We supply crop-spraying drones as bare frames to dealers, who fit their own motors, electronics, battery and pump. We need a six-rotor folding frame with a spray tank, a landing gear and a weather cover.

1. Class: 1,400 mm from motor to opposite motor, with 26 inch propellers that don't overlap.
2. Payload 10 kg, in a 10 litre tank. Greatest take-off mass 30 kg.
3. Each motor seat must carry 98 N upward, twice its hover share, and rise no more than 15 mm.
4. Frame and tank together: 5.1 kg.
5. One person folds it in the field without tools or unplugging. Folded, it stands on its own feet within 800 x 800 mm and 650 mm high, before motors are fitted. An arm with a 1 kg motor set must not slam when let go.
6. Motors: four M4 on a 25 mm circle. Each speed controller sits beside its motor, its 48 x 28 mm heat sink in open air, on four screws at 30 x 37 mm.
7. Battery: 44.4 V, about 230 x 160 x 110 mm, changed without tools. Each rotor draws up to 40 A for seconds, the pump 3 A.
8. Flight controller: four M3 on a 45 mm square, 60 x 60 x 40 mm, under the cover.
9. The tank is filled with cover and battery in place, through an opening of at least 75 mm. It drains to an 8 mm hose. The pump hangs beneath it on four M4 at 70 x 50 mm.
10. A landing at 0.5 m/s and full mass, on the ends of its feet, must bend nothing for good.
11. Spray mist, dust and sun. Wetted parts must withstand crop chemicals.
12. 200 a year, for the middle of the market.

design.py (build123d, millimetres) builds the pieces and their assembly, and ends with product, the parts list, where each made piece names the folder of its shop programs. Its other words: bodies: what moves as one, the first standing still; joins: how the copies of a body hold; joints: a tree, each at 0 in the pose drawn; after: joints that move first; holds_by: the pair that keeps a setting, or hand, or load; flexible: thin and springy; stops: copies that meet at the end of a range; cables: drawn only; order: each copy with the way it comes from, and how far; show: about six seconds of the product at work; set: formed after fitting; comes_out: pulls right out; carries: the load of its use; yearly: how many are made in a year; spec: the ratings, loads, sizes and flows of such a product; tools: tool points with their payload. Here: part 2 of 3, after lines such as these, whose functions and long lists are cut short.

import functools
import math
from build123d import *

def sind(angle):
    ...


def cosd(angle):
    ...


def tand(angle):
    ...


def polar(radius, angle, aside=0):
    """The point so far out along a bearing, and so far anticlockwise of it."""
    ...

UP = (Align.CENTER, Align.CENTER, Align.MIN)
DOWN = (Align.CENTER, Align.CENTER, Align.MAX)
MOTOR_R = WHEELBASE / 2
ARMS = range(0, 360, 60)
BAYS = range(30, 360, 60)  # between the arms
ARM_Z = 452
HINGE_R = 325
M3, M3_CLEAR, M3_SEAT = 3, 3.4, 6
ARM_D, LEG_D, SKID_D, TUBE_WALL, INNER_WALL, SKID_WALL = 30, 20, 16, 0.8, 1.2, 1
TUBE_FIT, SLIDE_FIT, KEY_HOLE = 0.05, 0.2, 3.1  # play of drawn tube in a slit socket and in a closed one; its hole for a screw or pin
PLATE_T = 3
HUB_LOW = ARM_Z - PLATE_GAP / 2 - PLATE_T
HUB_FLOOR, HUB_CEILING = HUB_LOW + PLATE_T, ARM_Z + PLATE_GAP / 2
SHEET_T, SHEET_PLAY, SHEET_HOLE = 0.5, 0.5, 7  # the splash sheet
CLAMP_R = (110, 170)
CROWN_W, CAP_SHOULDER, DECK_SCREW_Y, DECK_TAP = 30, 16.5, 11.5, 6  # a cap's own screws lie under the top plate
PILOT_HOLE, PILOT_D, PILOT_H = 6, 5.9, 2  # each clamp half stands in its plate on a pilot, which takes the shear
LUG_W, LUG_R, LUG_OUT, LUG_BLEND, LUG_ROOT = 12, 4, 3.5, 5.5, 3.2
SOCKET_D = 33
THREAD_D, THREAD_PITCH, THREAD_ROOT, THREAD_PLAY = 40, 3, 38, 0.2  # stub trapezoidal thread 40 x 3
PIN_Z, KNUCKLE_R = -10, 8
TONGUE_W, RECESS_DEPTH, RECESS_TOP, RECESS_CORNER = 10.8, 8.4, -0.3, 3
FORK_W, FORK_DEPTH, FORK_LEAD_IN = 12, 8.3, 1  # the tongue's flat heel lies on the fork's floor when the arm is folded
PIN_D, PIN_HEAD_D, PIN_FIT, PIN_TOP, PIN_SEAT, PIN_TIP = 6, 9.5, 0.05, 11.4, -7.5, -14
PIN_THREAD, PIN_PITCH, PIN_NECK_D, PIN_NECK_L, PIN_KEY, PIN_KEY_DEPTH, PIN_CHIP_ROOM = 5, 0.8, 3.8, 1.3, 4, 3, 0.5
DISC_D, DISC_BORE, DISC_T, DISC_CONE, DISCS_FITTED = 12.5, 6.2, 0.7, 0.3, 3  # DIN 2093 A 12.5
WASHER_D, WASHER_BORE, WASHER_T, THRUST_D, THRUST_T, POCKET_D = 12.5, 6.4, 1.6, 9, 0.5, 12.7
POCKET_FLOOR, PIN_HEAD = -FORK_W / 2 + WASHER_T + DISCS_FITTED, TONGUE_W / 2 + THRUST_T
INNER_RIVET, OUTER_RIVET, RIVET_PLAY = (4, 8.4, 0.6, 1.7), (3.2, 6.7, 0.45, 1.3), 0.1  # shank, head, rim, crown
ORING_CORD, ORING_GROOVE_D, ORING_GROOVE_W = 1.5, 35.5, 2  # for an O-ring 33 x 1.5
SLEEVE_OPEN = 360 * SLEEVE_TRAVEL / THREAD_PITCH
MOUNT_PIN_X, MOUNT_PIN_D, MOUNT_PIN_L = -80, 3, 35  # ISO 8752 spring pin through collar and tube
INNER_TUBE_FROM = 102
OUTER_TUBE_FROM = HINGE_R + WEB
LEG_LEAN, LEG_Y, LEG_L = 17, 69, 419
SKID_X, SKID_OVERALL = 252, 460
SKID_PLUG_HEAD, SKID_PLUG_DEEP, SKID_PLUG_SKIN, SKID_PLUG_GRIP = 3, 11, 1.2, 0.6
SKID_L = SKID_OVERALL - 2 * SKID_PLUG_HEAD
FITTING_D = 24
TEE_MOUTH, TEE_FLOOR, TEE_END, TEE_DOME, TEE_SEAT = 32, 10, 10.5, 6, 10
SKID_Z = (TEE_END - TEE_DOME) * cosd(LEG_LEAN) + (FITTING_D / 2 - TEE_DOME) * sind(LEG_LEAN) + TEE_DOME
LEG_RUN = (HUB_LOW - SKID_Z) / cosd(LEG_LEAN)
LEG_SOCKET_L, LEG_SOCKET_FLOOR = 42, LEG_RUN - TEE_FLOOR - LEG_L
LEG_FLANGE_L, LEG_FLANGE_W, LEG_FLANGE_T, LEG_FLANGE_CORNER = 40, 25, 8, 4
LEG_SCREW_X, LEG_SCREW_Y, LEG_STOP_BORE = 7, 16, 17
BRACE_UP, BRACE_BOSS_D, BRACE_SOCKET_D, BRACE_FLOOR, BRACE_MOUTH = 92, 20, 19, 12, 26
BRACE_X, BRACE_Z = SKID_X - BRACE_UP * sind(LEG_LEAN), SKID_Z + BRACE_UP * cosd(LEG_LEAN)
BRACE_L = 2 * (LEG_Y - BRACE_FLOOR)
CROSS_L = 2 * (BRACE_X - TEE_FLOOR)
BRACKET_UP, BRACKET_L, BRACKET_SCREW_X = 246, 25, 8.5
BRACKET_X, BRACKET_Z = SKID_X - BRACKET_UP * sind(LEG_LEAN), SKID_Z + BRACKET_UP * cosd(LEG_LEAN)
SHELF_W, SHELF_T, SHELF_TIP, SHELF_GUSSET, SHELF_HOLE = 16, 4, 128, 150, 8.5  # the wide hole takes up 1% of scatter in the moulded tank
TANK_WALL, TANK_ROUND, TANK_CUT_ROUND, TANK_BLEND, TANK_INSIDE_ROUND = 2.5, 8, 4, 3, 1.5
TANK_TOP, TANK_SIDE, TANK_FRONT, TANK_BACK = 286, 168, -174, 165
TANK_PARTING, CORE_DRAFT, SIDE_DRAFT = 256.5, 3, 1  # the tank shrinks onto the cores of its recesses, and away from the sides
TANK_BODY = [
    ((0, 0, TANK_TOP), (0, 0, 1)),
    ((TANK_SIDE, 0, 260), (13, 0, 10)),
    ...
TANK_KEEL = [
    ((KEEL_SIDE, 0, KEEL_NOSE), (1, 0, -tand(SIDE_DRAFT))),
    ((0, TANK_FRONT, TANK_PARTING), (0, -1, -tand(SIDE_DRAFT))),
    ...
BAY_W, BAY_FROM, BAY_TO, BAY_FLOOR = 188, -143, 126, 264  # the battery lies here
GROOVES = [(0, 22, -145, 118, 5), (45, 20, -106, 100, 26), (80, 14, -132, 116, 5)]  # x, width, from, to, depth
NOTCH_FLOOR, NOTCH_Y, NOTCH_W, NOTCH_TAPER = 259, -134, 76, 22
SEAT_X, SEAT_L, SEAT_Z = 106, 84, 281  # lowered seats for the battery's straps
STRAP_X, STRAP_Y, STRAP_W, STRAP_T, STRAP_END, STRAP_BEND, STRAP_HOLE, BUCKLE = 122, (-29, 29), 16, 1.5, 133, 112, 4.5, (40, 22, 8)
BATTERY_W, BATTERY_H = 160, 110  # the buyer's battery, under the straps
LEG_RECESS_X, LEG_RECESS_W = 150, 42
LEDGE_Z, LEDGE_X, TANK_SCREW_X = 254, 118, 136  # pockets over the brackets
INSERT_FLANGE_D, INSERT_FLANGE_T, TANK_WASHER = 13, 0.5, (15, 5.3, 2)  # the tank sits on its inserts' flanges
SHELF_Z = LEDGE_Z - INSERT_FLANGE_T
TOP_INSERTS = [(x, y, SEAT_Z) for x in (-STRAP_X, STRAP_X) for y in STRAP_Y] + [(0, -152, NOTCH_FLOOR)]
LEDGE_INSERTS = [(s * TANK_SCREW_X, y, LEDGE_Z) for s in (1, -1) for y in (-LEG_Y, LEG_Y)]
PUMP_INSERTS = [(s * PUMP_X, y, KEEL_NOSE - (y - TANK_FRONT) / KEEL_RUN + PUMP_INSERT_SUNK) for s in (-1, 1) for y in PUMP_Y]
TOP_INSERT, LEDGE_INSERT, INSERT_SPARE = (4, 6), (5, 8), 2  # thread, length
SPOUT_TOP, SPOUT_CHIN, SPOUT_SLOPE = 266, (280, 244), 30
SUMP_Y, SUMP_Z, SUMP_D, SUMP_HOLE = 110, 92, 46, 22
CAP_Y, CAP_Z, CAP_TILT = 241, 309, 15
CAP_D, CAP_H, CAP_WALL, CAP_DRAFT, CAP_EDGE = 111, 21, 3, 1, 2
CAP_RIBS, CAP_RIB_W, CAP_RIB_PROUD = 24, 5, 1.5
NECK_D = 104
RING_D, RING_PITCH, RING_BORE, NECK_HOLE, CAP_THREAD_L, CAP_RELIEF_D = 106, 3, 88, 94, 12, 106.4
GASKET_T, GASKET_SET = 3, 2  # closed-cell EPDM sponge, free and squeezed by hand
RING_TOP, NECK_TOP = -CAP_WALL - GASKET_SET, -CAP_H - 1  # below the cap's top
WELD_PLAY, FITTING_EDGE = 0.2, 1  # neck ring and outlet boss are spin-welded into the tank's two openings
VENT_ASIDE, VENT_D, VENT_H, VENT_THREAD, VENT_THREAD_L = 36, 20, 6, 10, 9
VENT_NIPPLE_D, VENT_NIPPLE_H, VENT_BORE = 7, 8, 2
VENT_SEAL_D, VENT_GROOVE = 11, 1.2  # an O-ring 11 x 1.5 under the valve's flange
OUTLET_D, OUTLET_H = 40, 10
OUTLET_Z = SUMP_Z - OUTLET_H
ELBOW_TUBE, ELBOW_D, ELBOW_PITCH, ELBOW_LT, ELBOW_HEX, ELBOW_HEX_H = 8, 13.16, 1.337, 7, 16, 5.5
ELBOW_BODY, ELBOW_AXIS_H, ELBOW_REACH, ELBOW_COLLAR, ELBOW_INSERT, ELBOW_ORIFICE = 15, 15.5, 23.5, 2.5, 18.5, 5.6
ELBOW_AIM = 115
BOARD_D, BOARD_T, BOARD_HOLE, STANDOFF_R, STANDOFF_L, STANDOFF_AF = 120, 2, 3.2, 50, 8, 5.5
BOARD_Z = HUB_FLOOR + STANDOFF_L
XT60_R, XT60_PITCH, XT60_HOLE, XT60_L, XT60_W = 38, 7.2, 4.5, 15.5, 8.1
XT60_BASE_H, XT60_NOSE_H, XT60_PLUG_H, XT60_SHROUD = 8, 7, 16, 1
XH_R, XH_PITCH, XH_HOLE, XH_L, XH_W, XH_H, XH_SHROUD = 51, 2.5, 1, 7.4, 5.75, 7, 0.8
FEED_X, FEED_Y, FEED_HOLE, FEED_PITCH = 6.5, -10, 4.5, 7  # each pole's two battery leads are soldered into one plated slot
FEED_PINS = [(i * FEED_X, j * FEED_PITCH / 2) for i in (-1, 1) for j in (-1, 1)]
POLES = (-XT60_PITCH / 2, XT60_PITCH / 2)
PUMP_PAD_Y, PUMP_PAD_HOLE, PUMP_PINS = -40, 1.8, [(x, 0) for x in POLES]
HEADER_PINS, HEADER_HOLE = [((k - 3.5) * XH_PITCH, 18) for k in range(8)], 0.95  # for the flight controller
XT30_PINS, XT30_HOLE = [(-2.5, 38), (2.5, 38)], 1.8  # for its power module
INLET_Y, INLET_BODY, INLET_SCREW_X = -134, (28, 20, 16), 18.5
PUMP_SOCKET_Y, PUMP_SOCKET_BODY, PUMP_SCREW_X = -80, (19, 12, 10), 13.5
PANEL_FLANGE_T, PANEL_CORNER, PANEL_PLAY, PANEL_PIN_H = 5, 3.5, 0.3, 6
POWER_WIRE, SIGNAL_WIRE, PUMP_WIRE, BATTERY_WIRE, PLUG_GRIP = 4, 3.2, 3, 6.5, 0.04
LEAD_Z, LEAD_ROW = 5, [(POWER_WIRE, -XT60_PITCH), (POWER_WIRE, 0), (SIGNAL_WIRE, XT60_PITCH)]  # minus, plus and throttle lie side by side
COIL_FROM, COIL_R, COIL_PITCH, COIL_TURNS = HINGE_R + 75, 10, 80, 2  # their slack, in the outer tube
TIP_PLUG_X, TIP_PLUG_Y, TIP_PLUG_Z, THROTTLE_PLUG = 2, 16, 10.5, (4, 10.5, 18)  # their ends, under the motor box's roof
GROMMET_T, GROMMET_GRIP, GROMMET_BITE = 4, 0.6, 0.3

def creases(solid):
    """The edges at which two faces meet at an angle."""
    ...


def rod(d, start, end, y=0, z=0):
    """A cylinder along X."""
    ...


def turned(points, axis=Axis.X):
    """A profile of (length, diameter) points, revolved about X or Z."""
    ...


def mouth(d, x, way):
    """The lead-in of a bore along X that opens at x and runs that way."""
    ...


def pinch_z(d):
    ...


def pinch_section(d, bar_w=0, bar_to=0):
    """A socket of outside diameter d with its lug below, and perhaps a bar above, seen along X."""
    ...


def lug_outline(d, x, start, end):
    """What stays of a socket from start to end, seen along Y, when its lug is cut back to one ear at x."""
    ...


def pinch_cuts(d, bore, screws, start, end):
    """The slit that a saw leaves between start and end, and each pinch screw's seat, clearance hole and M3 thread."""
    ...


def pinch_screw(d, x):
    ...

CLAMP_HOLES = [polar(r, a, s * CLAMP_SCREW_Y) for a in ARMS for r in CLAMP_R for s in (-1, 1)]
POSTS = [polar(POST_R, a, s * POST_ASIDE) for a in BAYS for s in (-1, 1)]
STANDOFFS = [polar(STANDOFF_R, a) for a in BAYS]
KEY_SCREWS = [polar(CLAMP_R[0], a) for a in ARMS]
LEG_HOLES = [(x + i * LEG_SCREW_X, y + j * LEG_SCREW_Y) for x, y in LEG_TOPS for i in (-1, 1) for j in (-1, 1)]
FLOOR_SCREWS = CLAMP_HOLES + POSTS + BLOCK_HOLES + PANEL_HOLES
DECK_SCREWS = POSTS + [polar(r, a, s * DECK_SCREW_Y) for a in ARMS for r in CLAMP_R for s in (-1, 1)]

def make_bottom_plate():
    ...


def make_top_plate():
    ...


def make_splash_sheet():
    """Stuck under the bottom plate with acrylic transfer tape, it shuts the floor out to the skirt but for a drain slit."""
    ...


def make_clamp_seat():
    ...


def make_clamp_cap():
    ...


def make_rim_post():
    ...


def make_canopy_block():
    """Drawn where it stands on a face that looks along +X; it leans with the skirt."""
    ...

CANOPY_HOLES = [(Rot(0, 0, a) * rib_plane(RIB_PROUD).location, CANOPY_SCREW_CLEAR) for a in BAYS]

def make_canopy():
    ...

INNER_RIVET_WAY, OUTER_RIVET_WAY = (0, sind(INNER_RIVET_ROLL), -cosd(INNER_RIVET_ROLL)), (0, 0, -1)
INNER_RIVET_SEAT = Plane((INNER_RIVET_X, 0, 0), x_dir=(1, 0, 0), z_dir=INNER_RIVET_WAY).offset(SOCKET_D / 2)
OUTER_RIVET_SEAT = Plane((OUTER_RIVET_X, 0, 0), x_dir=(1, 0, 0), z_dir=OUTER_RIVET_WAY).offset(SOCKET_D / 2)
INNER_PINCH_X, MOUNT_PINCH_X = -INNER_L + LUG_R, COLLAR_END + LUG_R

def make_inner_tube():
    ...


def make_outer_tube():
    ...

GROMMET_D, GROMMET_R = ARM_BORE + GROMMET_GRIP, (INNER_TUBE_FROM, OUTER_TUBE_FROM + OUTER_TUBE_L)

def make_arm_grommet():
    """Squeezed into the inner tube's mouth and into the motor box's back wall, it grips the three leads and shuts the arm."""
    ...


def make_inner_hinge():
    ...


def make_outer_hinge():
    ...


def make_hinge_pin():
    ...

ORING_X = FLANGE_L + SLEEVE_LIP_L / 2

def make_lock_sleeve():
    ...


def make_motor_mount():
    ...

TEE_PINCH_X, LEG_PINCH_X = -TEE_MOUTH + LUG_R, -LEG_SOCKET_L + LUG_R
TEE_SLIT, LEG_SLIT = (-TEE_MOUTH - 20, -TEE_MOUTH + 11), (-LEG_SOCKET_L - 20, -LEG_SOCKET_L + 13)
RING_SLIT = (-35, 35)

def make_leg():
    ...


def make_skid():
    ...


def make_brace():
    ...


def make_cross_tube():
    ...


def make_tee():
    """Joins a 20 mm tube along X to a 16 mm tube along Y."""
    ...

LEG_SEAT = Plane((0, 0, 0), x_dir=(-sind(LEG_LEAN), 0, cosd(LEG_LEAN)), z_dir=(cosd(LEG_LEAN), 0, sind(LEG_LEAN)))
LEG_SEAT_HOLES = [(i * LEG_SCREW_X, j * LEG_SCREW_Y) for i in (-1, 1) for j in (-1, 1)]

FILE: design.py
def leg_flange():
    with BuildSketch() as flange:
        RectangleRounded(LEG_FLANGE_L, LEG_FLANGE_W, LEG_FLANGE_CORNER)
    return flange.sketch


def make_leg_socket():
    with BuildPart() as socket:
        extrude(Plane.YZ.offset(-LEG_SOCKET_L) * pinch_section(FITTING_D), LEG_SOCKET_L - LEG_FLANGE_T)
        extrude(Plane.XZ * lug_outline(FITTING_D, LEG_PINCH_X, -LEG_SOCKET_L, 0), FITTING_D, both=True, mode=Mode.INTERSECT)
        extrude(Plane.YZ.offset(-LEG_FLANGE_T) * leg_flange(), 2 * LEG_FLANGE_T)
        split(bisect_by=LEG_SEAT, keep=Keep.BOTTOM)
        add([rod(LEG_D + TUBE_FIT, -LEG_SOCKET_L, -LEG_SOCKET_FLOOR), mouth(LEG_D + TUBE_FIT, -LEG_SOCKET_L, 1), rod(LEG_STOP_BORE, -LEG_SOCKET_FLOOR, LEG_FLANGE_T)], mode=Mode.SUBTRACT)
        with Locations(LEG_SEAT), Locations(LEG_SEAT_HOLES):
            Cylinder(M3 / 2, 2 * LEG_FLANGE_T, align=DOWN, mode=Mode.SUBTRACT)
        add(pinch_cuts(FITTING_D, LEG_D, [LEG_PINCH_X], *LEG_SLIT), mode=Mode.SUBTRACT)
    return socket.part


def make_brace_clamp():
    """A ring on the leg, along X, with a socket along Z in which the brace is bonded."""
    half = BRACE_BOSS_D / 2
    with BuildPart() as clamp:
        extrude(Plane.YZ * pinch_section(FITTING_D, BRACE_BOSS_D, BRACE_FLOOR), half, both=True)
        extrude(Plane.XZ * lug_outline(FITTING_D, 0, -half, half), FITTING_D, both=True, mode=Mode.INTERSECT)
        with Locations((0, 0, BRACE_FLOOR)):
            Cylinder(BRACE_SOCKET_D / 2, BRACE_MOUTH - BRACE_FLOOR, align=UP)
            Cylinder((SKID_D + SLIDE_FIT) / 2, BRACE_MOUTH, align=UP, mode=Mode.SUBTRACT)
        add([rod(LEG_D + TUBE_FIT, -half, half), mouth(LEG_D + TUBE_FIT, -half, 1), mouth(LEG_D + TUBE_FIT, half, -1)], mode=Mode.SUBTRACT)
        add(pinch_cuts(FITTING_D, LEG_D, [0], *RING_SLIT), mode=Mode.SUBTRACT)
    return clamp.part


def on_bracket(x, z):
    """A point of the frame's right side, as the tank bracket has it: X down the leg, Z inward."""
    out, up = x - BRACKET_X, z - BRACKET_Z
    return (out * sind(LEG_LEAN) - up * cosd(LEG_LEAN), -out * cosd(LEG_LEAN) - up * sind(LEG_LEAN))


def bracket_outline():
    half, low = BRACKET_L / 2, pinch_z(FITTING_D) - LUG_R
    root = (half * cosd(LEG_LEAN) - SHELF_Z + BRACKET_Z) / sind(LEG_LEAN)
    gusset = on_bracket(SHELF_GUSSET, SHELF_Z - SHELF_T)
    with BuildSketch() as outline:
        Polygon((-half, low), (half, low), (half, FITTING_D / 2 + 1), gusset, on_bracket(SHELF_TIP, SHELF_Z - SHELF_T), on_bracket(SHELF_TIP, SHELF_Z), (-half, root), align=None)
        fillet([v for v in outline.vertices() if abs(v.Y - gusset[1]) < 0.01 or abs(v.Y - root) < 0.01], 8)
        fillet(outline.vertices().group_by(Axis.Y)[0], LUG_R)
    return outline.sketch


SHELF_SCREW = Plane((on_bracket(TANK_SCREW_X, SHELF_Z)[0], 0, on_bracket(TANK_SCREW_X, SHELF_Z)[1]), z_dir=(-cosd(LEG_LEAN), 0, -sind(LEG_LEAN)))


def make_tank_bracket():
    half = BRACKET_L / 2
    with BuildPart() as bracket:
        extrude(Plane.YZ * pinch_section(FITTING_D, SHELF_W, BRACKET_X - SHELF_TIP), BRACKET_L, both=True)
        extrude(Plane.XZ * bracket_outline(), FITTING_D, both=True, mode=Mode.INTERSECT)
        add([rod(LEG_D + TUBE_FIT, -BRACKET_L, half), mouth(LEG_D + TUBE_FIT, half, -1)], mode=Mode.SUBTRACT)
        with Locations(SHELF_SCREW):
            Cylinder(SHELF_HOLE / 2, 4 * SHELF_T, mode=Mode.SUBTRACT)
        add(pinch_cuts(FITTING_D, LEG_D, [-BRACKET_SCREW_X, BRACKET_SCREW_X], *RING_SLIT), mode=Mode.SUBTRACT)
    return bracket.part


# ================================================================ Tank
CAP_PLACE = Location((0, CAP_Y, CAP_Z), (-CAP_TILT, 0, 0))


def pebble(facets, radius, grow, both_sides=True):
    """A block cut to its facets, its edges rounded and its faces moved out by grow; facets that look along X have a twin."""
    with BuildPart(mode=Mode.PRIVATE) as block:
        Box(900, 900, 900)
        for (x, y, z), (i, j, k) in facets:
            for s in (1, -1) if x and both_sides else (1,):
                normal = Vector(s * i, j, k).normalized()
                split(bisect_by=Plane(Vector(s * x, y, z) - normal * radius, z_dir=normal), keep=Keep.BOTTOM)
        offset(amount=radius + grow, kind=Kind.ARC)
    return block.part


def hollow(x, y, z, level, grow):
    """A rounded recess between two values on each axis. z runs from its floor to its mouth; x and y hold at the level, and widen by the draft."""
    lean = math.copysign(tand(CORE_DRAFT), z[0] - z[1])
    facets = []
    for s, pick in ((-1, min), (1, max)):
        facets += [((pick(x), 0, level), (s, 0, lean)), ((0, pick(y), level), (0, s, lean)), ((0, 0, pick(z)), (0, 0, s))]
    return pebble(facets, TANK_CUT_ROUND, grow, both_sides=False)


def spout_form(inset):
    """The leaning filler neck and the throat that joins it to the tank."""
    chin = Plane((0, *SPOUT_CHIN), z_dir=(0, sind(SPOUT_SLOPE), -cosd(SPOUT_SLOPE)))
    top = Plane(CAP_PLACE).offset(NECK_TOP - inset)
    with BuildPart(mode=Mode.PRIVATE) as spout:
        with BuildSketch(top):
            Rectangle(NECK_D - 2 * inset, 130, align=(Align.CENTER, Align.MAX))
        extrude(amount=-170)
        split(bisect_by=Plane.XY.offset(SPOUT_TOP - inset), keep=Keep.BOTTOM)
        fillet(spout.faces().sort_by(Axis.Z)[-1].edges().filter_by(Axis.Y), TANK_ROUND - inset)
        with BuildSketch(top):
            Circle(NECK_D / 2 - inset)
        extrude(amount=-170)
        split(bisect_by=chin.offset(-inset), keep=Keep.BOTTOM)
        split(bisect_by=Plane.XZ.offset(20 - TANK_BACK), keep=Keep.BOTTOM)
        fillet([e for f in spout.faces().filter_by(chin) for e in f.edges() if e.center().Y > TANK_BACK], TANK_ROUND - inset)
        if inset:
            fillet([e for e in creases(spout.part) if e.center().Y > TANK_BACK and e.center().Z < SPOUT_TOP + 1], inset)
    return spout.part


def tank_recesses(inset):
    """Battery bay with its grooves, front notch, strap seats, and the ways for legs and brackets."""
    sky, lean = TANK_TOP + 30, -tand(CORE_DRAFT)
    notch = [
        ((0, 0, NOTCH_FLOOR), (0, 0, -1)), ((0, 0, sky), (0, 0, 1)), ((0, NOTCH_Y, NOTCH_FLOOR), (0, 1, lean)),
        ((0, TANK_FRONT - 15, 0), (0, -1, 0)), ((NOTCH_W / 2, NOTCH_Y, NOTCH_FLOOR), (*polar(1, -NOTCH_TAPER), lean)),
    ]
    recesses = [hollow((-BAY_W / 2, BAY_W / 2), (BAY_FROM, BAY_TO), (BAY_FLOOR, sky), BAY_FLOOR, inset), pebble(notch, TANK_CUT_ROUND, inset)]
    for x, width, start, end, depth in GROOVES:
        recesses += [hollow((at - width / 2, at + width / 2), (start, end), (BAY_FLOOR - depth, sky), BAY_FLOOR, inset) for at in {x, -x}]
    for s in (1, -1):
        recesses.append(hollow((s * SEAT_X, s * SKID_X), (-SEAT_L / 2, SEAT_L / 2), (SEAT_Z, sky), TANK_TOP, inset))
        for y in (-LEG_Y, LEG_Y):
            across = (y - LEG_RECESS_W / 2, y + LEG_RECESS_W / 2)
            recesses += [
                hollow((s * LEDGE_X, s * SKID_X), across, (LEDGE_Z, SUMP_Z), TANK_PARTING, inset),
                hollow((s * LEG_RECESS_X, s * SKID_X), across, (TANK_PARTING - 20, sky), TANK_PARTING, inset),
            ]
    return recesses


@functools.cache
def tank_form(inset):
    """The closed tank as a solid, its faces moved in by inset."""
    with BuildPart(mode=Mode.PRIVATE) as form:
        add([pebble(TANK_BODY, TANK_ROUND, -inset), pebble(TANK_KEEL, TANK_ROUND, -inset), spout_form(inset)])
        with Locations((0, SUMP_Y, SUMP_Z + inset)):
            Cylinder(SUMP_D / 2 - inset, 60, align=UP)
        fillet([e for e in creases(form.part) if e.center().Y < TANK_BACK + 1 and e.center().Z > SUMP_Z + 2 * TANK_WALL], TANK_BLEND + inset)
        for recess in tank_recesses(inset):
            add(recess, mode=Mode.SUBTRACT)
        if inset:
            fillet(creases(form.part), TANK_INSIDE_ROUND)
        else:
            fillet([e for e in creases(form.part) if e.center().Y < TANK_BACK and e.center().Z > SUMP_Z + 2 * TANK_WALL], TANK_WALL)
        for places, (d, length), way in ((TOP_INSERTS, TOP_INSERT, -1), (PUMP_INSERTS, TOP_INSERT, 1), (LEDGE_INSERTS, LEDGE_INSERT, 1)):
            with BuildPart(mode=Mode.PRIVATE) as pocket:
                Cylinder((d + 1) / 2 + inset, 2 * (length + INSERT_SPARE + inset))
                if inset:
                    fillet(pocket.edges().filter_by(GeomType.CIRCLE), inset)
                split(bisect_by=Plane.XY.offset(-way), keep=Keep.TOP if way > 0 else Keep.BOTTOM)
            with Locations(places):
                add(pocket.part, mode=Mode.SUBTRACT)
    return form.part


def make_tank():
    with BuildPart() as tank:
        add(tank_form(0))
        add(tank_form(TANK_WALL), mode=Mode.SUBTRACT)
        with Locations(CAP_PLACE * Pos(0, 0, NECK_TOP)):
            Cylinder(NECK_HOLE / 2, 4 * TANK_WALL, mode=Mode.SUBTRACT)
        with Locations((0, SUMP_Y, SUMP_Z)):
            Cylinder(SUMP_HOLE / 2, 4 * TANK_WALL, mode=Mode.SUBTRACT)
    return tank.part


def cap_blank():
    """The filler cap before it is hollowed; its top lies at z = 0."""
    with BuildPart(mode=Mode.PRIVATE) as cap:
        with BuildSketch(Plane.XY.offset(-CAP_H)):
            Circle(CAP_D / 2)
        extrude(amount=CAP_H, taper=CAP_DRAFT)
        fillet(cap.faces().sort_by(Axis.Z)[-1].edges(), CAP_EDGE)
        with PolarLocations(CAP_D / 2 + CAP_RIB_PROUD - CAP_RIB_W / 2, CAP_RIBS), Locations((0, 0, -CAP_H)):
            Cone(CAP_RIB_W / 2, CAP_RIB_W / 2 - 0.5, CAP_H - CAP_EDGE - 1, align=UP)
        with Locations((-VENT_ASIDE, 0)):
            Hole(VENT_THREAD / 2 + 0.1)
    return cap.part


def make_filler_cap():
    with BuildPart() as cap:
        add(cap_blank())
        with Locations((0, 0, -CAP_WALL)):
            Cylinder(RING_D / 2, CAP_H, align=DOWN, mode=Mode.SUBTRACT)
            Cylinder(CAP_RELIEF_D / 2, CAP_H - CAP_WALL - CAP_THREAD_L, align=DOWN, mode=Mode.SUBTRACT)  # keeps the gasket
    return cap.part


def ring(outside, bore, thickness):
    with BuildPart() as piece:
        with BuildSketch():
            Circle(outside / 2)
            Circle(bore / 2, mode=Mode.SUBTRACT)
        extrude(amount=thickness)
    return piece.part


CAP_GASKET = (CAP_RELIEF_D + 0.4, RING_BORE + 2)


def make_cap_gasket():
    return ring(*CAP_GASKET, GASKET_T)


def make_neck_ring():
    """Carries the cap's thread; its welding face lies at z = 0."""
    with BuildPart() as neck:
        Cylinder(RING_D / 2, RING_TOP - NECK_TOP, align=UP)
        chamfer(neck.faces().sort_by(Axis.Z)[-1].edges(), 2 * FITTING_EDGE)
        Cylinder((NECK_HOLE - WELD_PLAY) / 2, TANK_WALL, align=DOWN)
        chamfer(neck.faces().sort_by(Axis.Z)[0].edges(), FITTING_EDGE)
        Hole(RING_BORE / 2)
    return neck.part


def make_outlet_boss():
    """Carries the G1/4 port; its welding face lies at z = 0."""
    with BuildPart() as boss:
        Cylinder(OUTLET_D / 2, OUTLET_H, align=DOWN)
        Cylinder((SUMP_HOLE - WELD_PLAY) / 2, TANK_WALL, align=UP)
        rims = boss.edges().filter_by(GeomType.CIRCLE).sort_by(Axis.Z)
        chamfer([rims[0], rims[-1]], FITTING_EDGE)
        Hole(ELBOW_D / 2)
    return boss.part


# ================================================================ Bought parts
def make_vent_valve():
    with BuildPart() as valve:
        Cylinder(VENT_D / 2, VENT_H, align=UP)
        fillet(valve.faces().sort_by(Axis.Z)[-1].edges(), 2)
        Cylinder(VENT_NIPPLE_D / 2, VENT_H + VENT_NIPPLE_H, align=UP)
        Cylinder(VENT_THREAD / 2, VENT_THREAD_L, align=DOWN)
        Hole(VENT_BORE / 2)
        add(ring(VENT_SEAL_D + ORING_CORD + ORING_GROOVE_W, VENT_SEAL_D + ORING_CORD - ORING_GROOVE_W, VENT_GROOVE), mode=Mode.SUBTRACT)
    return valve.part


def make_nut(d, flats, height):
    with BuildPart() as nut:
        with BuildSketch():
            RegularPolygon(flats / 2, 6, major_radius=False, rotation=30)
            Circle(d / 2, mode=Mode.SUBTRACT)
        extrude(amount=height)
    return nut.part


def make_screw(d, length, head_d, head_h, key, button=False):
    with BuildPart() as screw:
        Cylinder(head_d / 2, head_h, align=UP)
        top = screw.faces().sort_by(Axis.Z)[-1].edges()
        chamfer(top, 0.7 * head_h) if button else chamfer(top, 0.1 * d)
        Cylinder(d / 2, length, align=DOWN)
        chamfer(screw.faces().sort_by(Axis.Z)[0].edges(), 0.12 * d)
        with BuildSketch(Plane.XY.offset(head_h)):
            RegularPolygon(key / 2, 6, major_radius=False)
        extrude(amount=-0.55 * head_h, mode=Mode.SUBTRACT)
    return screw.part


def make_cap_screw(d, length):
    return make_screw(d, length, *{3: (5.5, 3, 2.5), 5: (8.5, 5, 4)}[d])


def make_button_screw(d, length):
    return make_screw(d, length, *{2.5: (4.7, 1.4, 1.5), 3: (5.7, 1.65, 2), 4: (7.6, 2.2, 2.5)}[d], button=True)


def make_mount_pin():
    """Drawn as it sits, sprung into its holes."""
    wall = 0.2 * MOUNT_PIN_D
    with BuildPart() as pin:
        Cylinder(MOUNT_PIN_D / 2, MOUNT_PIN_L)
        chamfer(pin.edges().filter_by(GeomType.CIRCLE), wall / 2)
        Hole(MOUNT_PIN_D / 2 - wall)
        Box(0.6 * wall, MOUNT_PIN_D, MOUNT_PIN_L, align=(Align.CENTER, Align.MAX, Align.CENTER), mode=Mode.SUBTRACT)
    return pin.part


def make_skid_plug():
    bore = SKID_D - 2 * SKID_WALL
    with BuildPart() as plug:
        Cylinder(SKID_D / 2, SKID_PLUG_HEAD, align=UP)
        fillet(plug.faces().sort_by(Axis.Z)[-1].edges(), SKID_PLUG_SKIN)
        Cylinder(bore / 2 - SKID_PLUG_SKIN, SKID_PLUG_DEEP, align=DOWN)
        with Locations([(0, 0, -2 * SKID_PLUG_SKIN * k) for k in range(1, 5)]):
            Cylinder((bore + SKID_PLUG_GRIP) / 2, SKID_PLUG_SKIN, align=UP)
        Cylinder(bore / 2 - 2 * SKID_PLUG_SKIN, SKID_PLUG_DEEP, align=DOWN, mode=Mode.SUBTRACT)
    return plug.part


def make_disc_spring():
    """Drawn free."""
    with BuildPart() as disc:
        add(turned([(0, DISC_D), (DISC_T, DISC_D), (DISC_T + DISC_CONE, DISC_BORE), (DISC_CONE, DISC_BORE)], Axis.Z))
    return disc.part


def make_rivet(d, head, rim, crown, wall):
    """Drawn as set through a socket and a tube of that wall, with its mandrel broken off in the head."""
    grip = SOCKET_D / 2 - math.sqrt((ARM_D / 2 - wall) ** 2 - (d / 2) ** 2)
    with BuildPart() as rivet:
        with BuildSketch(Plane.XZ):
            with BuildLine():
                Polyline((head / 2, rim), (head / 2, 0), (d / 2, 0), (d / 2, -grip), (0.7 * d, -grip - 0.1 * d), (0.7 * d, -grip - d / 2), (d / 2, -grip - d), (0, -grip - d),
                         (0, rim), (0.3 * d, rim), (0.3 * d, crown))
                TangentArc((0.3 * d, crown), (head / 2, rim), tangent=(1, 0))
            make_face()
        revolve(axis=Axis.Z)
    return rivet.part


def make_o_ring(bore):
    with BuildPart() as seal:
        Torus((bore + ORING_CORD) / 2, ORING_CORD / 2)
    return seal.part


def make_insert(d, length):
    with BuildPart() as insert:
        Cylinder((d + 1) / 2, length, align=DOWN)
        Hole(d / 2)
    return insert.part


def make_ledge_insert():
    with BuildPart() as insert:
        add([make_insert(*LEDGE_INSERT), ring(INSERT_FLANGE_D, LEDGE_INSERT[0], INSERT_FLANGE_T)])
    return insert.part


def make_battery_strap():
    """Drawn shut over the battery, with its buckle on top."""
    top = BAY_FLOOR + BATTERY_H
    lean = math.degrees(math.atan2(STRAP_BEND - BATTERY_W / 2, top - SEAT_Z))
    under = [(STRAP_END, SEAT_Z), (STRAP_BEND, SEAT_Z), (BATTERY_W / 2, top)]
    over = [(STRAP_END, SEAT_Z + STRAP_T)] + [(x + STRAP_T * tand(45 - lean / 2), z + STRAP_T) for x, z in under[1:]]
    with BuildPart() as strap:
        with BuildSketch(Plane.XZ):
            Polygon(*over, *[(-x, z) for x, z in reversed(over)], *[(-x, z) for x, z in under], *reversed(under), align=None)
        extrude(amount=STRAP_W / 2, both=True)
        with Locations((0, 0, top + STRAP_T)):
            Box(*BUCKLE, align=UP)
        with Locations((-STRAP_X, 0, SEAT_Z), (STRAP_X, 0, SEAT_Z)):
            Cylinder(STRAP_HOLE / 2, 4 * STRAP_T, mode=Mode.SUBTRACT)
    return strap.part


def make_elbow_stud():
    with BuildPart() as stud:
        with BuildSketch():
            RegularPolygon(ELBOW_HEX / 2, 6, major_radius=False)
        extrude(amount=ELBOW_HEX_H)
        Cylinder(ELBOW_D / 2, ELBOW_LT, align=DOWN)
        chamfer(stud.faces().sort_by(Axis.Z)[0].edges(), ELBOW_PITCH * 0.6)
        Cylinder(ELBOW_ORIFICE / 2 + 1, ELBOW_HEX_H + 4, align=UP)  # the body swivels on this
        Hole(ELBOW_ORIFICE / 2)
    return stud.part


def make_elbow_body():
    end = ELBOW_REACH - ELBOW_COLLAR
    with BuildPart() as body:
        with Locations((0, 0, ELBOW_AXIS_H)):
            Cylinder(ELBOW_BODY / 2, ELBOW_AXIS_H - ELBOW_HEX_H, align=DOWN)
        with Locations(Location((0, 0, ELBOW_AXIS_H), (0, 90, 0))):
            Cylinder(ELBOW_BODY / 2, end, align=UP)
            Sphere(ELBOW_BODY / 2)
        with Locations((0, 0, ELBOW_HEX_H)):
            Cylinder(ELBOW_ORIFICE / 2 + 1, 4, align=UP, mode=Mode.SUBTRACT)
            Cylinder(ELBOW_ORIFICE / 2, ELBOW_AXIS_H - ELBOW_HEX_H + 3, align=UP, mode=Mode.SUBTRACT)
        for d, start in ((ELBOW_ORIFICE, 0), (ELBOW_TUBE + 0.2, ELBOW_REACH - ELBOW_INSERT), (ELBOW_TUBE + 2, end - 6)):
            add(rod(d, start, ELBOW_REACH, z=ELBOW_AXIS_H), mode=Mode.SUBTRACT)
        add(rod(ELBOW_TUBE + 3.2, end - 6, end - 3.5, z=ELBOW_AXIS_H), mode=Mode.SUBTRACT)  # keeps the collar's bead
    return body.part


def make_elbow_collar():
    end = ELBOW_REACH - ELBOW_COLLAR
    with BuildPart() as collar:
        add([rod(ELBOW_TUBE + 2, end - 4.5, ELBOW_REACH, z=ELBOW_AXIS_H), rod(ELBOW_TUBE + 4, end + 1.1, ELBOW_REACH, z=ELBOW_AXIS_H)])
        add(rod(ELBOW_TUBE + 3, end - 4.5, end - 3.5, z=ELBOW_AXIS_H))
        add(rod(ELBOW_TUBE + 0.2, 0, ELBOW_REACH, z=ELBOW_AXIS_H), mode=Mode.SUBTRACT)
    return collar.part


def xt60_outline(inset=0):
    """Keyed by two cut corners at the minus pole."""
    with BuildSketch() as outline:
        Rectangle(XT60_W - 2 * inset, XT60_L - 2 * inset)
        chamfer(outline.vertices().group_by(Axis.Y)[0], 2.6 - 0.6 * inset)
    return outline.sketch


def make_controller_socket():
    with BuildPart() as socket:
        extrude(xt60_outline(), XT60_BASE_H)
        extrude(xt60_outline(XT60_SHROUD), XT60_BASE_H + XT60_NOSE_H)
    return socket.part


def make_power_socket():
    with BuildPart() as socket:
        add(make_controller_socket())
        with Locations((0, -XT60_PITCH / 2), (0, XT60_PITCH / 2)):
            Cylinder(XT60_HOLE / 2 - 0.1, BOARD_T + 1.5, align=DOWN)
    return socket.part


def make_power_plug():
    with BuildPart() as plug:
        extrude(xt60_outline(), XT60_PLUG_H)
        extrude(xt60_outline(XT60_SHROUD + PLUG_GRIP / 2), XT60_NOSE_H, mode=Mode.SUBTRACT)
    return plug.part


def make_signal_socket():
    with BuildPart() as socket:
        Box(XH_W, XH_L, XH_H, align=UP)
        with Locations((0, 0, XH_H)):
            Box(XH_W - 2 * XH_SHROUD, XH_L - 2 * XH_SHROUD, XH_H - 2, align=DOWN, mode=Mode.SUBTRACT)
        with Locations((0, -XH_PITCH / 2), (0, XH_PITCH / 2)):
            Cylinder(XH_HOLE / 2 - 0.1, BOARD_T + 1.4, align=DOWN)
    return socket.part


def make_signal_plug():
    with BuildPart() as plug:
        Box(XH_W - 2 * XH_SHROUD + PLUG_GRIP, XH_L - 2 * XH_SHROUD + PLUG_GRIP, XH_H + 1, align=UP)
    return plug.part


def make_throttle_plug():
    """A keyed shroud that takes the servo plug of a speed controller."""
    thick, wide, long = THROTTLE_PLUG
    with BuildPart() as plug:
        Box(thick, wide, long, align=UP)
        with BuildSketch(Plane.XY.offset(long)) as opening:
            Rectangle(2.8, 8.1)
            chamfer(opening.vertices().group_by(Axis.X)[0], 0.6)
        extrude(amount=-long / 2, mode=Mode.SUBTRACT)
    return plug.part


def make_panel_socket(body, screw_x, pins, pin_d):
    """Its flange bears on z = 0, its mouth looks down."""
    long, wide, high = body
    with BuildPart() as socket:
        with BuildSketch():
            RectangleRounded(2 * screw_x + 9, wide + 4, 4)
            with Locations((-screw_x, 0), (screw_x, 0)):
                Circle(M3 / 2, mode=Mode.SUBTRACT)
        extrude(amount=PANEL_FLANGE_T)
        with BuildSketch():
            RectangleRounded(long, wide, PANEL_CORNER)
        extrude(amount=-high)
        with BuildSketch(Plane.XY.offset(-high)) as opening:
            Rectangle(long - 3, wide - 3)
            chamfer(opening.vertices().group_by(Axis.X)[0], 2.5)  # keyed at the minus pole
        extrude(amount=high - 2, mode=Mode.SUBTRACT)
        with Locations([(*pin, PANEL_PIN_H) for pin in pins]):
            Cylinder(pin_d / 2, high + 2, align=DOWN)
    return socket.part

def make_wiring_board():
    with BuildPart() as board:
        with BuildSketch():
            Circle(BOARD_D / 2)
            for places, d in (
                (STANDOFFS, BOARD_HOLE),
                ([polar(XT60_R, a, s * XT60_PITCH / 2) for a in ARMS for s in (-1, 1)], XT60_HOLE),
                ([polar(XH_R, a, s * XH_PITCH / 2) for a in ARMS for s in (-1, 1)], XH_HOLE),
                ([(x, PUMP_PAD_Y) for x in POLES], PUMP_PAD_HOLE),
                (XT30_PINS, XT30_HOLE),
                (HEADER_PINS, HEADER_HOLE),
            ):
                with Locations(places):
                    Circle(d / 2, mode=Mode.SUBTRACT)
            with Locations((-FEED_X, FEED_Y), (FEED_X, FEED_Y)):
                SlotCenterToCenter(FEED_PITCH, FEED_HOLE, rotation=90, mode=Mode.SUBTRACT)
        extrude(amount=BOARD_T)
    return board.part


# ================================================================ Places
def on_arm(bearing, r=0):
    return Rot(0, 0, bearing) * Pos(r, 0, ARM_Z)


def on_leg(side, y, up):
    """X down the leg, Z inward; side is 0 for the right and 180 for the left."""
    origin = (SKID_X - up * sind(LEG_LEAN), y, SKID_Z + up * cosd(LEG_LEAN))
    return Rot(0, 0, side) * Plane(origin, x_dir=(sind(LEG_LEAN), 0, -cosd(LEG_LEAN)), z_dir=(-cosd(LEG_LEAN), 0, -sind(LEG_LEAN))).location


SIDES = (0, 180)
LEGS = [(side, y) for side in SIDES for y in (-LEG_Y, LEG_Y)]
FLIP, ALONG_X = Rot(180, 0, 0), Rot(0, 90, 0)
HINGES = [on_arm(a, HINGE_R) for a in ARMS]
PIVOTS = [p * Location((0, 0, PIN_Z), (-90, 0, 0)) for p in HINGES]
DISCS = [Pos(0, 0, POCKET_FLOOR - DISCS_FITTED / 2) * turn * Pos(0, 0, -DISC_CONE - k * DISC_T) for turn, k in ((FLIP, 2), (FLIP, 1), (Rot(), 1), (Rot(), 2))]
MOUNTS = [on_arm(a, MOTOR_R) for a in ARMS]
LEG_SOCKETS = [on_leg(side, y, LEG_RUN) * Rot(0, 180, 0) for side, y in LEGS]
TEES = [on_leg(side, y, 0) * FLIP for side, y in LEGS] + [Rot(0, 0, side) * Pos(BRACE_X, 0, BRACE_Z) for side in SIDES]
BRACE_CLAMPS = [on_leg(side, y, BRACE_UP) * Rot(math.copysign(90, -y), 0, 0) for side, y in LEGS]
BRACKETS = [on_leg(side, y, BRACKET_UP) for side, y in LEGS]
PINCHES = [
    *[p * pinch_screw(SOCKET_D, INNER_PINCH_X) for p in HINGES],
    *[p * pinch_screw(SOCKET_D, MOUNT_PINCH_X) for p in MOUNTS],
    *[p * pinch_screw(FITTING_D, LEG_PINCH_X) for p in LEG_SOCKETS],
    *[p * pinch_screw(FITTING_D, 0) for p in BRACE_CLAMPS],
    *[p * pinch_screw(FITTING_D, TEE_PINCH_X) for p in TEES],
]
ELBOW_PLACE = Pos(0, SUMP_Y, OUTLET_Z) * Rot(0, 0, ELBOW_AIM) * FLIP
BOARD_TOP = BOARD_Z + BOARD_T

if __name__ == "__main__":
    seat, cap, post, block = make_clamp_seat(), make_clamp_cap(), make_rim_post(), make_canopy_block()
    inner_tube, outer_tube, inner_hinge, outer_hinge = make_inner_tube(), make_outer_tube(), make_inner_hinge(), make_outer_hinge()
    sleeve, mount, pin, o_ring, mount_pin = make_lock_sleeve(), make_motor_mount(), make_hinge_pin(), make_o_ring(SOCKET_D), make_mount_pin()
    leg, skid, skid_plug, brace, tee = make_leg(), make_skid(), make_skid_plug(), make_brace(), make_tee()
    grommet, controller_socket, throttle_plug = make_arm_grommet(), make_controller_socket(), make_throttle_plug()
    disc, washer, thrust_washer = make_disc_spring(), ring(WASHER_D, WASHER_BORE, WASHER_T), ring(THRUST_D, PIN_D, THRUST_T)
    inner_rivet, outer_rivet = make_rivet(*INNER_RIVET, INNER_WALL), make_rivet(*OUTER_RIVET, TUBE_WALL)
    leg_socket, brace_clamp, bracket = make_leg_socket(), make_brace_clamp(), make_tank_bracket()
    tank_washer, standoff = ring(*TANK_WASHER), make_nut(M3, STANDOFF_AF, STANDOFF_L)
    key_screw, plate_screw, board_screw, canopy_screw = make_button_screw(3, 10), make_button_screw(3, 8), make_button_screw(3, 6), make_button_screw(2.5, 6)
    clamp_screw, pinch, cross_screw, tank_screw = make_cap_screw(3, 25), make_cap_screw(3, 10), make_cap_screw(3, 22), make_cap_screw(5, 14)
    top_insert, ledge_insert = make_insert(*TOP_INSERT), make_ledge_insert()
    strap, strap_screw = make_battery_strap(), make_button_screw(4, 8)
    power_socket, power_plug, signal_socket, signal_plug = make_power_socket(), make_power_plug(), make_signal_socket(), make_signal_plug()
    assembly = Compound(children=[
        Pos(0, 0, HUB_LOW) * make_bottom_plate(),  # Bottom plate-1
        Pos(0, 0, HUB_CEILING) * make_top_plate(),  # Top plate-1
        Pos(0, 0, HUB_LOW - SHEET_T) * make_splash_sheet(),  # Splash sheet-1
        *[on_arm(a, r) * seat for a in ARMS for r in CLAMP_R],  # Clamp seat
        *[on_arm(a, r) * cap for a in ARMS for r in CLAMP_R],  # Clamp cap
        *[Pos(*p, HUB_FLOOR) * post for p in POSTS],  # Rim post
        *[on_arm(a) * block for a in BAYS],  # Canopy block
        *[Pos(*p, HUB_LOW) * FLIP * plate_screw for p in FLOOR_SCREWS],  # Floor screw
        *[Pos(*p, HUB_CEILING + PLATE_T) * plate_screw for p in DECK_SCREWS],  # Deck screw
        *[Pos(*p, ARM_Z + CAP_SHOULDER) * clamp_screw for p in CLAMP_HOLES],  # Clamp screw
        *[Pos(*p, HUB_FLOOR - PILOT_H) * FLIP * key_screw for p in KEY_SCREWS],  # Key screw
        Pos(0, 0, ARM_Z) * make_canopy(),  # Canopy-1
        *[Pos(0, 0, ARM_Z) * place * canopy_screw for place, _ in CANOPY_HOLES],  # Canopy screw
        Pos(0, 0, BOARD_Z) * make_wiring_board(),  # Wiring board-1
        *[Pos(*p, HUB_FLOOR) * standoff for p in STANDOFFS],  # Standoff
        *[place * board_screw for p in STANDOFFS for place in (Pos(*p, HUB_LOW) * FLIP, Pos(*p, BOARD_TOP))],  # Board screw
        Pos(0, INLET_Y, HUB_FLOOR) * make_panel_socket(INLET_BODY, INLET_SCREW_X, FEED_PINS, 5),  # Battery inlet-1
        Pos(0, PUMP_SOCKET_Y, HUB_FLOOR) * make_panel_socket(PUMP_SOCKET_BODY, PUMP_SCREW_X, PUMP_PINS, 3.5),  # Pump socket-1
        *[Rot(0, 0, a) * Pos(XT60_R, 0, BOARD_TOP) * power_socket for a in ARMS],  # Power socket
        *[Rot(0, 0, a) * Pos(XT60_R, 0, BOARD_TOP + XT60_BASE_H) * power_plug for a in ARMS],  # Power plug
        *[Rot(0, 0, a) * Pos(XH_R, 0, BOARD_TOP) * signal_socket for a in ARMS],  # Signal socket
        *[Rot(0, 0, a) * Pos(XH_R, 0, BOARD_TOP + 2) * signal_plug for a in ARMS],  # Signal plug
        *[p * Pos(TIP_PLUG_X, -TIP_PLUG_Y, TIP_PLUG_Z) * ALONG_X * controller_socket for p in MOUNTS],  # Controller socket
        *[p * Pos(TIP_PLUG_X, TIP_PLUG_Y, TIP_PLUG_Z) * ALONG_X * throttle_plug for p in MOUNTS],  # Throttle plug
        *[on_arm(a, INNER_TUBE_FROM) * inner_tube for a in ARMS],  # Inner tube
        *[on_arm(a, r) * ALONG_X * grommet for r in GROMMET_R for a in ARMS],  # Arm grommet
        *[p * inner_hinge for p in HINGES],  # Inner hinge
        *[p * outer_hinge for p in HINGES],  # Outer hinge
        *[p * pin for p in PIVOTS],  # Hinge pin
        *[p * Pos(0, 0, TONGUE_W / 2) * thrust_washer for p in PIVOTS],  # Thrust washer
        *[p * Pos(0, 0, -FORK_W / 2) * washer for p in PIVOTS],  # Hinge washer
        *[p * place * disc for p in PIVOTS for place in DISCS],  # Disc spring
        *[p * INNER_RIVET_SEAT.location * inner_rivet for p in HINGES],  # Inner rivet
        *[p * OUTER_RIVET_SEAT.location * outer_rivet for p in HINGES],  # Outer rivet
        *[p * sleeve for p in HINGES],  # Lock sleeve
        *[p * Pos(ORING_X, 0, 0) * ALONG_X * o_ring for p in HINGES],  # Sleeve O-ring
        *[on_arm(a, OUTER_TUBE_FROM) * outer_tube for a in ARMS],  # Outer tube
        *[p * mount for p in MOUNTS],  # Motor mount
        *[p * Pos(MOUNT_PIN_X, 0, 0) * Rot(90, 0, 0) * mount_pin for p in MOUNTS],  # Mount pin
        *[p * pinch for p in PINCHES],  # Pinch screw
        *[p * leg_socket for p in LEG_SOCKETS],  # Leg socket
        *[Pos(*p, HUB_FLOOR) * plate_screw for p in LEG_HOLES],  # Socket screw
        *[on_leg(side, y, TEE_FLOOR + LEG_L) * leg for side, y in LEGS],  # Leg
        *[p * tee for p in TEES],  # Tee
        *[p * Pos(0, 0, TEE_SEAT) * cross_screw for p in TEES],  # Cross screw
        *[on_leg(side, -SKID_L / 2, 0) * Rot(0, 0, -90) * skid for side in SIDES],  # Skid
        *[on_leg(side, s * SKID_L / 2, 0) * Rot(90 * s, 0, 0) * skid_plug for side in SIDES for s in (-1, 1)],  # Skid plug
        *[p * brace_clamp for p in BRACE_CLAMPS],  # Brace clamp
        *[Rot(0, 0, side) * Pos(BRACE_X, -BRACE_L / 2, BRACE_Z) * Rot(0, 0, 90) * brace for side in SIDES],  # Brace
        Pos(-CROSS_L / 2, 0, BRACE_Z) * make_cross_tube(),  # Cross tube-1
        *[p * bracket for p in BRACKETS],  # Tank bracket
        *[p * pinch_screw(FITTING_D, s * BRACKET_SCREW_X) * pinch for p in BRACKETS for s in (-1, 1)],  # Bracket screw
        Pos(0, 0, 0) * make_tank(),  # Tank-1
        *[Pos(*p) * top_insert for p in TOP_INSERTS],  # Top insert
        *[Pos(0, y, 0) * strap for y in STRAP_Y],  # Battery strap
        *[Pos(x, y, SEAT_Z + STRAP_T) * strap_screw for x, y, _ in TOP_INSERTS[:4]],  # Strap screw
        *[Pos(*p) * FLIP * ledge_insert for p in LEDGE_INSERTS],  # Ledge insert
        *[Pos(*p) * FLIP * top_insert for p in PUMP_INSERTS],  # Pump insert
        *[Pos(x, y, SHELF_Z - SHELF_T) * FLIP * tank_washer for x, y, _ in LEDGE_INSERTS],  # Tank washer
        *[Pos(x, y, SHELF_Z - SHELF_T - TANK_WASHER[2]) * FLIP * tank_screw for x, y, _ in LEDGE_INSERTS],  # Tank screw
        CAP_PLACE * make_filler_cap(),  # Filler cap-1
        CAP_PLACE * Pos(0, 0, -CAP_WALL - GASKET_T) * make_cap_gasket(),  # Cap gasket-1
        CAP_PLACE * Pos(-VENT_ASIDE, 0, 0) * make_vent_valve(),  # Vent valve-1
        CAP_PLACE * Pos(-VENT_ASIDE, 0, VENT_GROOVE / 2) * make_o_ring(VENT_SEAL_D),  # Vent O-ring-1
        CAP_PLACE * Pos(-VENT_ASIDE, 0, -CAP_WALL) * FLIP * make_nut(VENT_THREAD, 13, 4),  # Vent nut-1
        CAP_PLACE * Pos(0, 0, NECK_TOP) * make_neck_ring(),  # Neck ring-1
        Pos(0, SUMP_Y, SUMP_Z) * make_outlet_boss(),  # Outlet boss-1
        ELBOW_PLACE * make_elbow_stud(),  # Elbow stud-1
        ELBOW_PLACE * make_elbow_body(),  # Elbow body-1
        ELBOW_PLACE * make_elbow_collar(),  # Elbow collar-1
    ])


def copies(piece, first, last=None):
    return [f"{piece}-{n}" for n in range(first, (last or first) + 1)]


def way(place, x, y, z):
    """A direction of a placed piece, in the product."""
    return [round(v, 6) for v in (place * Location((x, y, z))).position - place.position]


def spot(place, x=0, y=0, z=0):
    return list((place * Location((x, y, z))).position)


def put(names, direction=None, travel=30):
    return {"put": [names] if isinstance(names, str) else names} | ({"from": list(direction), "travel": travel} if direction else {})


def thread(male, d, pitch, start, end):
    return {"male": male, "d": d, "pitch": pitch, "from": list(start), "to": list(end)}


def made(name, material, finish, **more):
    return {name: {"folder": name.lower().replace(" ", "_"), "material": material, "finish": finish, **more}}


ABOVE, BELOW = (0, 0, 1), (0, 0, -1)
ALLOY, BLACK, CARBON, NATURAL = "aluminium 6061-T6", "#141518 anodised aluminium", "#2b2d31 anodised aluminium", "#eef0f4 plastic"
STRONG_ALLOY = "aluminium 7075-T6"  # for the tube under the root clamps, the fold's knuckle and the skids, whose ends spring in a landing
BLACK_STAINLESS = {"material": "stainless steel 304", "finish": "blackened stainless steel A2"}
NUMBERED_ARMS = list(enumerate(ARMS, 1))


def pinch_step(n):
    return put(f"Pinch screw-{n}", way(PINCHES[n - 1], 0, 0, 1), 14)


def arm_steps(n):
    """The mount's pin and the rivets are set before the leads are drawn in from the box."""
    out, back, side, other_side = (way(HINGES[n - 1], *v) for v in ((1, 0, 0), (-1, 0, 0), (0, 1, 0), (0, -1, 0)))
    return [
        {"group": f"sleeve {n}", "steps": [put(f"Lock sleeve-{n}"), put(f"Sleeve O-ring-{n}", out, 20)]},
        {"group": f"pivot {n}", "steps": [put(f"Hinge pin-{n}"), put(f"Thrust washer-{n}", other_side, 25)]},
        {"group": f"arm {n}", "steps": [
            put(f"Outer hinge-{n}"), *[put(copy, other_side, 25) for copy in (*copies("Disc spring", 4 * n - 3, 4 * n), f"Hinge washer-{n}")],
            put(f"Inner hinge-{n}", back, 20), put(f"@pivot {n}", side, 40), put(f"@sleeve {n}", out, 85) | {"lead": THREAD_PITCH, "at": spot(HINGES[n - 1])},
            put(f"Outer tube-{n}", out, 60), put(f"Outer rivet-{n}", BELOW, 12),
            put(f"Motor mount-{n}", out, 45), put(f"Mount pin-{n}", side, 40), pinch_step(6 + n),
            put(f"Inner tube-{n}", back, 60), put(f"Inner rivet-{n}", way(HINGES[n - 1], *INNER_RIVET_WAY), 12), pinch_step(n),
            put(f"Arm grommet-{6 + n}") | {"path": [[20 * v for v in out], [0, 0, -50]]}, put([f"Controller socket-{n}", f"Throttle plug-{n}"], BELOW, 50), put(f"Arm grommet-{n}", back, 10),
        ]},
    ]


def root_steps(n):
    """Each arm is keyed and clamped before the next is laid in."""
    return [put(f"@arm {n}", ABOVE, 40), put(f"Key screw-{n}", BELOW, 14), put(copies("Clamp cap", 2 * n - 1, 2 * n), ABOVE), put(copies("Clamp screw", 4 * n - 3, 4 * n), ABOVE, 35)]


def gear_steps(k):
    """One side of the landing gear, built on its brace."""
    a, b = 2 * k + 1, 2 * k + 2
    up, down, fore, aft = (way(BRACKETS[a - 1], *v) for v in ((-1, 0, 0), (1, 0, 0), (0, 1, 0), (0, -1, 0)))
    return {"group": f"gear {k + 1}", "steps": [
        put(f"Brace-{k + 1}"), put(f"Tee-{5 + k}", fore, 75), put(f"Cross screw-{5 + k}", ABOVE),
        put(f"Brace clamp-{a}", fore, 20), put(f"Brace clamp-{b}", aft, 20), put(copies("Leg", a, b), up, 100),
        put(copies("Tee", a, b), down, 30), put(f"Skid-{k + 1}", aft, 320), put(f"Skid plug-{a}", fore, 15), put(f"Skid plug-{b}", aft, 15),
        *[put(f"Cross screw-{n}", way(TEES[n - 1], 0, 0, 1)) for n in (a, b)],
        *[step for n in (a, b) for step in (
            put(f"Tank bracket-{n}", up, 205), put(copies("Bracket screw", 2 * n - 1, 2 * n), fore, 14),
            put(f"Leg socket-{n}", up, 40), pinch_step(12 + n), pinch_step(16 + n), pinch_step(20 + n),
        )],
    ]}


def arm_leads(n, bearing):
    """Minus, plus and the throttle lead, from the board through the hinge and a loose coil to the motor box."""
    place, out, arm, leads = on_arm(bearing), [*polar(1, bearing), 0], f"arm {n}", []
    ends = [(colour, XT60_R, pole, XT60_BASE_H + XT60_PLUG_H, pole - TIP_PLUG_Y) for colour, pole in zip(("black", "red"), POLES)] + [("black", XH_R, 0, XH_H + 3, TIP_PLUG_Y)]
    for (d, y), (colour, r, pole, top, tip) in zip(LEAD_ROW, ends):
        plug_top, bend, start = BOARD_TOP + top - ARM_Z, 3.25 * d, math.degrees(math.atan2(LEAD_Z, y))
        coil = [(COIL_FROM + COIL_PITCH * turn / 360, start + 45 + turn) for turn in range(0, 360 * COIL_TURNS, 90)]
        leads.append({"d": d, "finish": f"{colour} rubber", "through": [
            ["frame", spot(place, r, pole, plug_top), ABOVE],
            ["frame", spot(place, r + bend, pole, plug_top + bend), out],
            *[[body, spot(place, x, y, LEAD_Z), out] for body, x in (("frame", GROMMET_R[0] - 2), ("frame", HINGE_R - 2), (arm, HINGE_R + 2), (arm, COIL_FROM - COIL_PITCH / 2))],
            *[[arm, spot(place, x, *polar(COIL_R, a)), way(place, *Vector(COIL_PITCH / math.tau, *polar(COIL_R, a + 90)).normalized())] for x, a in coil],
            *[[arm, spot(place, x, y, LEAD_Z), out] for x in (coil[-1][0] + COIL_PITCH / 2, GROMMET_R[1] + GROMMET_T + 2)],
            [arm, spot(place, MOTOR_R + TIP_PLUG_X + 3, tip, TIP_PLUG_Z), out],
        ]})
    return leads


def hub_lead(d, socket_y, pad_y, x, y):
    """From the pin at x, y of a socket in the floor over to its pad on the board; plus lies on the right, and a pole's two leads one over the other."""
    bend, low = 3.25 * d + abs(y), HUB_FLOOR + PANEL_PIN_H
    return {"d": d, "finish": f"{'red' if x > 0 else 'black'} rubber", "through": [
        ["frame", [x, socket_y + y, low], ABOVE], ["frame", [x, socket_y + bend, low + bend - y], [0, 1, 0]],
        ["frame", [x, pad_y - bend, BOARD_TOP + bend - y], [0, 1, 0]], ["frame", [x, pad_y - y, BOARD_TOP], BELOW],
    ]}


ELBOW = "push-in elbow G1/4, 8 mm tube, polypropylene with FKM seals, swivelling, 10 bar"
CAP_AXIS = way(CAP_PLACE, 0, 0, 1)
LOWER_INSERTS = copies("Ledge insert", 1, 4) + copies("Pump insert", 1, 4)
LOCKS = {f"lock {n}": SLEEVE_OPEN for n, _ in NUMBERED_ARMS}

product = {
    "name": "Six-rotor folding crop-sprayer frame",
    "yearly": 200,
    "pieces": {
        **made("Bottom plate", ALLOY, CARBON),
        **made("Top plate", ALLOY, CARBON),
        **made("Splash sheet", "ABS", "#232427 plastic"),
        **made("Clamp seat", ALLOY, BLACK),
        **made("Clamp cap", ALLOY, BLACK),
        **made("Rim post", ALLOY, BLACK),
        **made("Canopy block", ALLOY, BLACK),
        **made("Canopy", "ABS", "#ee1c1c paint"),
        **made("Wiring board", "FR4", "green plastic"),
        **made("Inner tube", STRONG_ALLOY, CARBON),
        **made("Outer tube", ALLOY, CARBON),
        **made("Inner hinge", STRONG_ALLOY, BLACK, threads=[thread(False, PIN_THREAD, PIN_PITCH, (0, PIN_SEAT, PIN_Z), (0, PIN_TIP, PIN_Z))]),
        **made("Hinge pin", "stainless steel 303", "stainless steel", threads=[thread(True, PIN_THREAD, PIN_PITCH, (0, 0, PIN_SEAT - PIN_NECK_L), (0, 0, PIN_TIP))]),
        **made("Outer hinge", STRONG_ALLOY, BLACK),
        **made("Lock sleeve", ALLOY, BLACK),
        **made("Motor mount", ALLOY, BLACK),
        **made("Leg socket", ALLOY, BLACK),
        **made("Leg", ALLOY, BLACK),
        **made("Skid", STRONG_ALLOY, BLACK),
        **made("Brace", ALLOY, BLACK),
        **made("Cross tube", ALLOY, BLACK),
        **made("Tee", ALLOY, BLACK),
        **made("Brace clamp", ALLOY, BLACK),
        **made("Tank bracket", ALLOY, BLACK),
        **made("Tank", "HDPE", NATURAL),
        **made("Neck ring", "HDPE", NATURAL, threads=[thread(True, RING_D, RING_PITCH, (0, 0, RING_TOP - NECK_TOP), (0, 0, 0))]),
        **made("Outlet boss", "HDPE", NATURAL),
        **made("Filler cap", "PP", "#3a9cf5 plastic", threads=[thread(False, RING_D, RING_PITCH, (0, 0, -CAP_H), (0, 0, CAP_THREAD_L - CAP_H))]),
        **made("Cap gasket", "foam", "black rubber"),
        **made("Arm grommet", "rubber EPDM", "black rubber"),
        # The canopy's screws are locked by a nylon patch, all others with thread locker; the M3 are set at 0.9 N m,
        # but those across a slit at 0.6 N m, and across a leg socket's slit at 0.8 N m
        **{name: {"bought": "ISO7380 M3x8", **BLACK_STAINLESS} for name in ("Floor screw", "Deck screw", "Socket screw")},
        "Key screw": {"bought": "ISO7380 M3x10", **BLACK_STAINLESS},
        "Board screw": {"bought": "ISO7380 M3x6", **BLACK_STAINLESS},
        "Canopy screw": {"bought": "ISO7380 M2.5x6", **BLACK_STAINLESS},
        "Clamp screw": {"bought": "ISO4762 M3x25", **BLACK_STAINLESS},
        "Pinch screw": {"bought": "ISO4762 M3x10", **BLACK_STAINLESS},
        "Bracket screw": {"bought": "ISO4762 M3x10", "finish": "stainless steel"},
        "Cross screw": {"bought": "ISO4762 M3x22", **BLACK_STAINLESS},
        "Mount pin": {"bought": "slotted spring pin ISO 8752 3 x 35, stainless steel", "material": "stainless spring steel 301", "finish": "stainless steel", "grams": 1.16, "flexible": True},
        "Skid plug": {"bought": "ribbed rubber end plug for tube dia. 16 x 1", "material": "rubber EPDM", "finish": "black rubber", "grams": 1.4},
        "Tank screw": {"bought": "ISO4762 M5x14", "finish": "stainless steel"},
        "Battery strap": {"bought": "webbing strap 16 mm, adjustable, side-release buckle, an M4 eyelet at each end", "material": "PA6", "finish": "black plastic", "grams": 10, "flexible": True},
        "Strap screw": {"bought": "ISO7380 M4x8", **BLACK_STAINLESS},
        "Tank washer": {"bought": "thick washer DIN 7349 M5, 15 x 2, stainless steel A2", "material": "stainless steel 304", "finish": "stainless steel", "grams": 2.43},
        **{name: {"bought": "INSERT M4x6"} for name in ("Top insert", "Pump insert")},
        "Ledge insert": {"bought": "knurled heat-set insert M5 x 8, flange 13 x 0.5, brass", "material": "brass", "finish": "brass", "grams": 1.1,
                         "threads": [thread(False, LEDGE_INSERT[0], 0.8, (0, 0, INSERT_FLANGE_T), (0, 0, -LEDGE_INSERT[1]))]},
        "Hinge washer": {"bought": "phenolic washer M6, 6.4 x 12.5 x 1.6", "material": "phenolic laminate", "finish": "brown plastic", "grams": 0.2},
        "Thrust washer": {"bought": "phenolic washer 6 x 9 x 0.5", "material": "phenolic laminate", "finish": "brown plastic", "grams": 0.03},
        "Disc spring": {"bought": "disc spring DIN 2093 A, 12.5 x 6.2 x 0.7, 660 N, stainless steel", "material": "stainless spring steel 301", "finish": "stainless steel", "grams": 0.51, "flexible": True},
        "Inner rivet": {"bought": "blind rivet 4 x 8, dome, stainless steel A2, grip 2.5 to 4.5", **BLACK_STAINLESS, "grams": 1.32, "set": True},  # both are set wet, in sealant
        "Outer rivet": {"bought": "blind rivet 3.2 x 6, dome, stainless steel A2, grip 0.5 to 3", **BLACK_STAINLESS, "grams": 0.62, "set": True},
        "Sleeve O-ring": {"bought": "ORING 33x1.5", "material": "rubber NBR"},
        "Vent O-ring": {"bought": "ORING 11x1.5", "material": "rubber EPDM"},
        "Standoff": {"bought": "hexagon standoff M3 x 8, female-female, 5.5 across flats, aluminium", "material": ALLOY, "finish": BLACK, "grams": 0.45,
                     "threads": [thread(False, M3, 0.5, (0, 0, z), (0, 0, STANDOFF_L / 2)) for z in (0, STANDOFF_L)]},
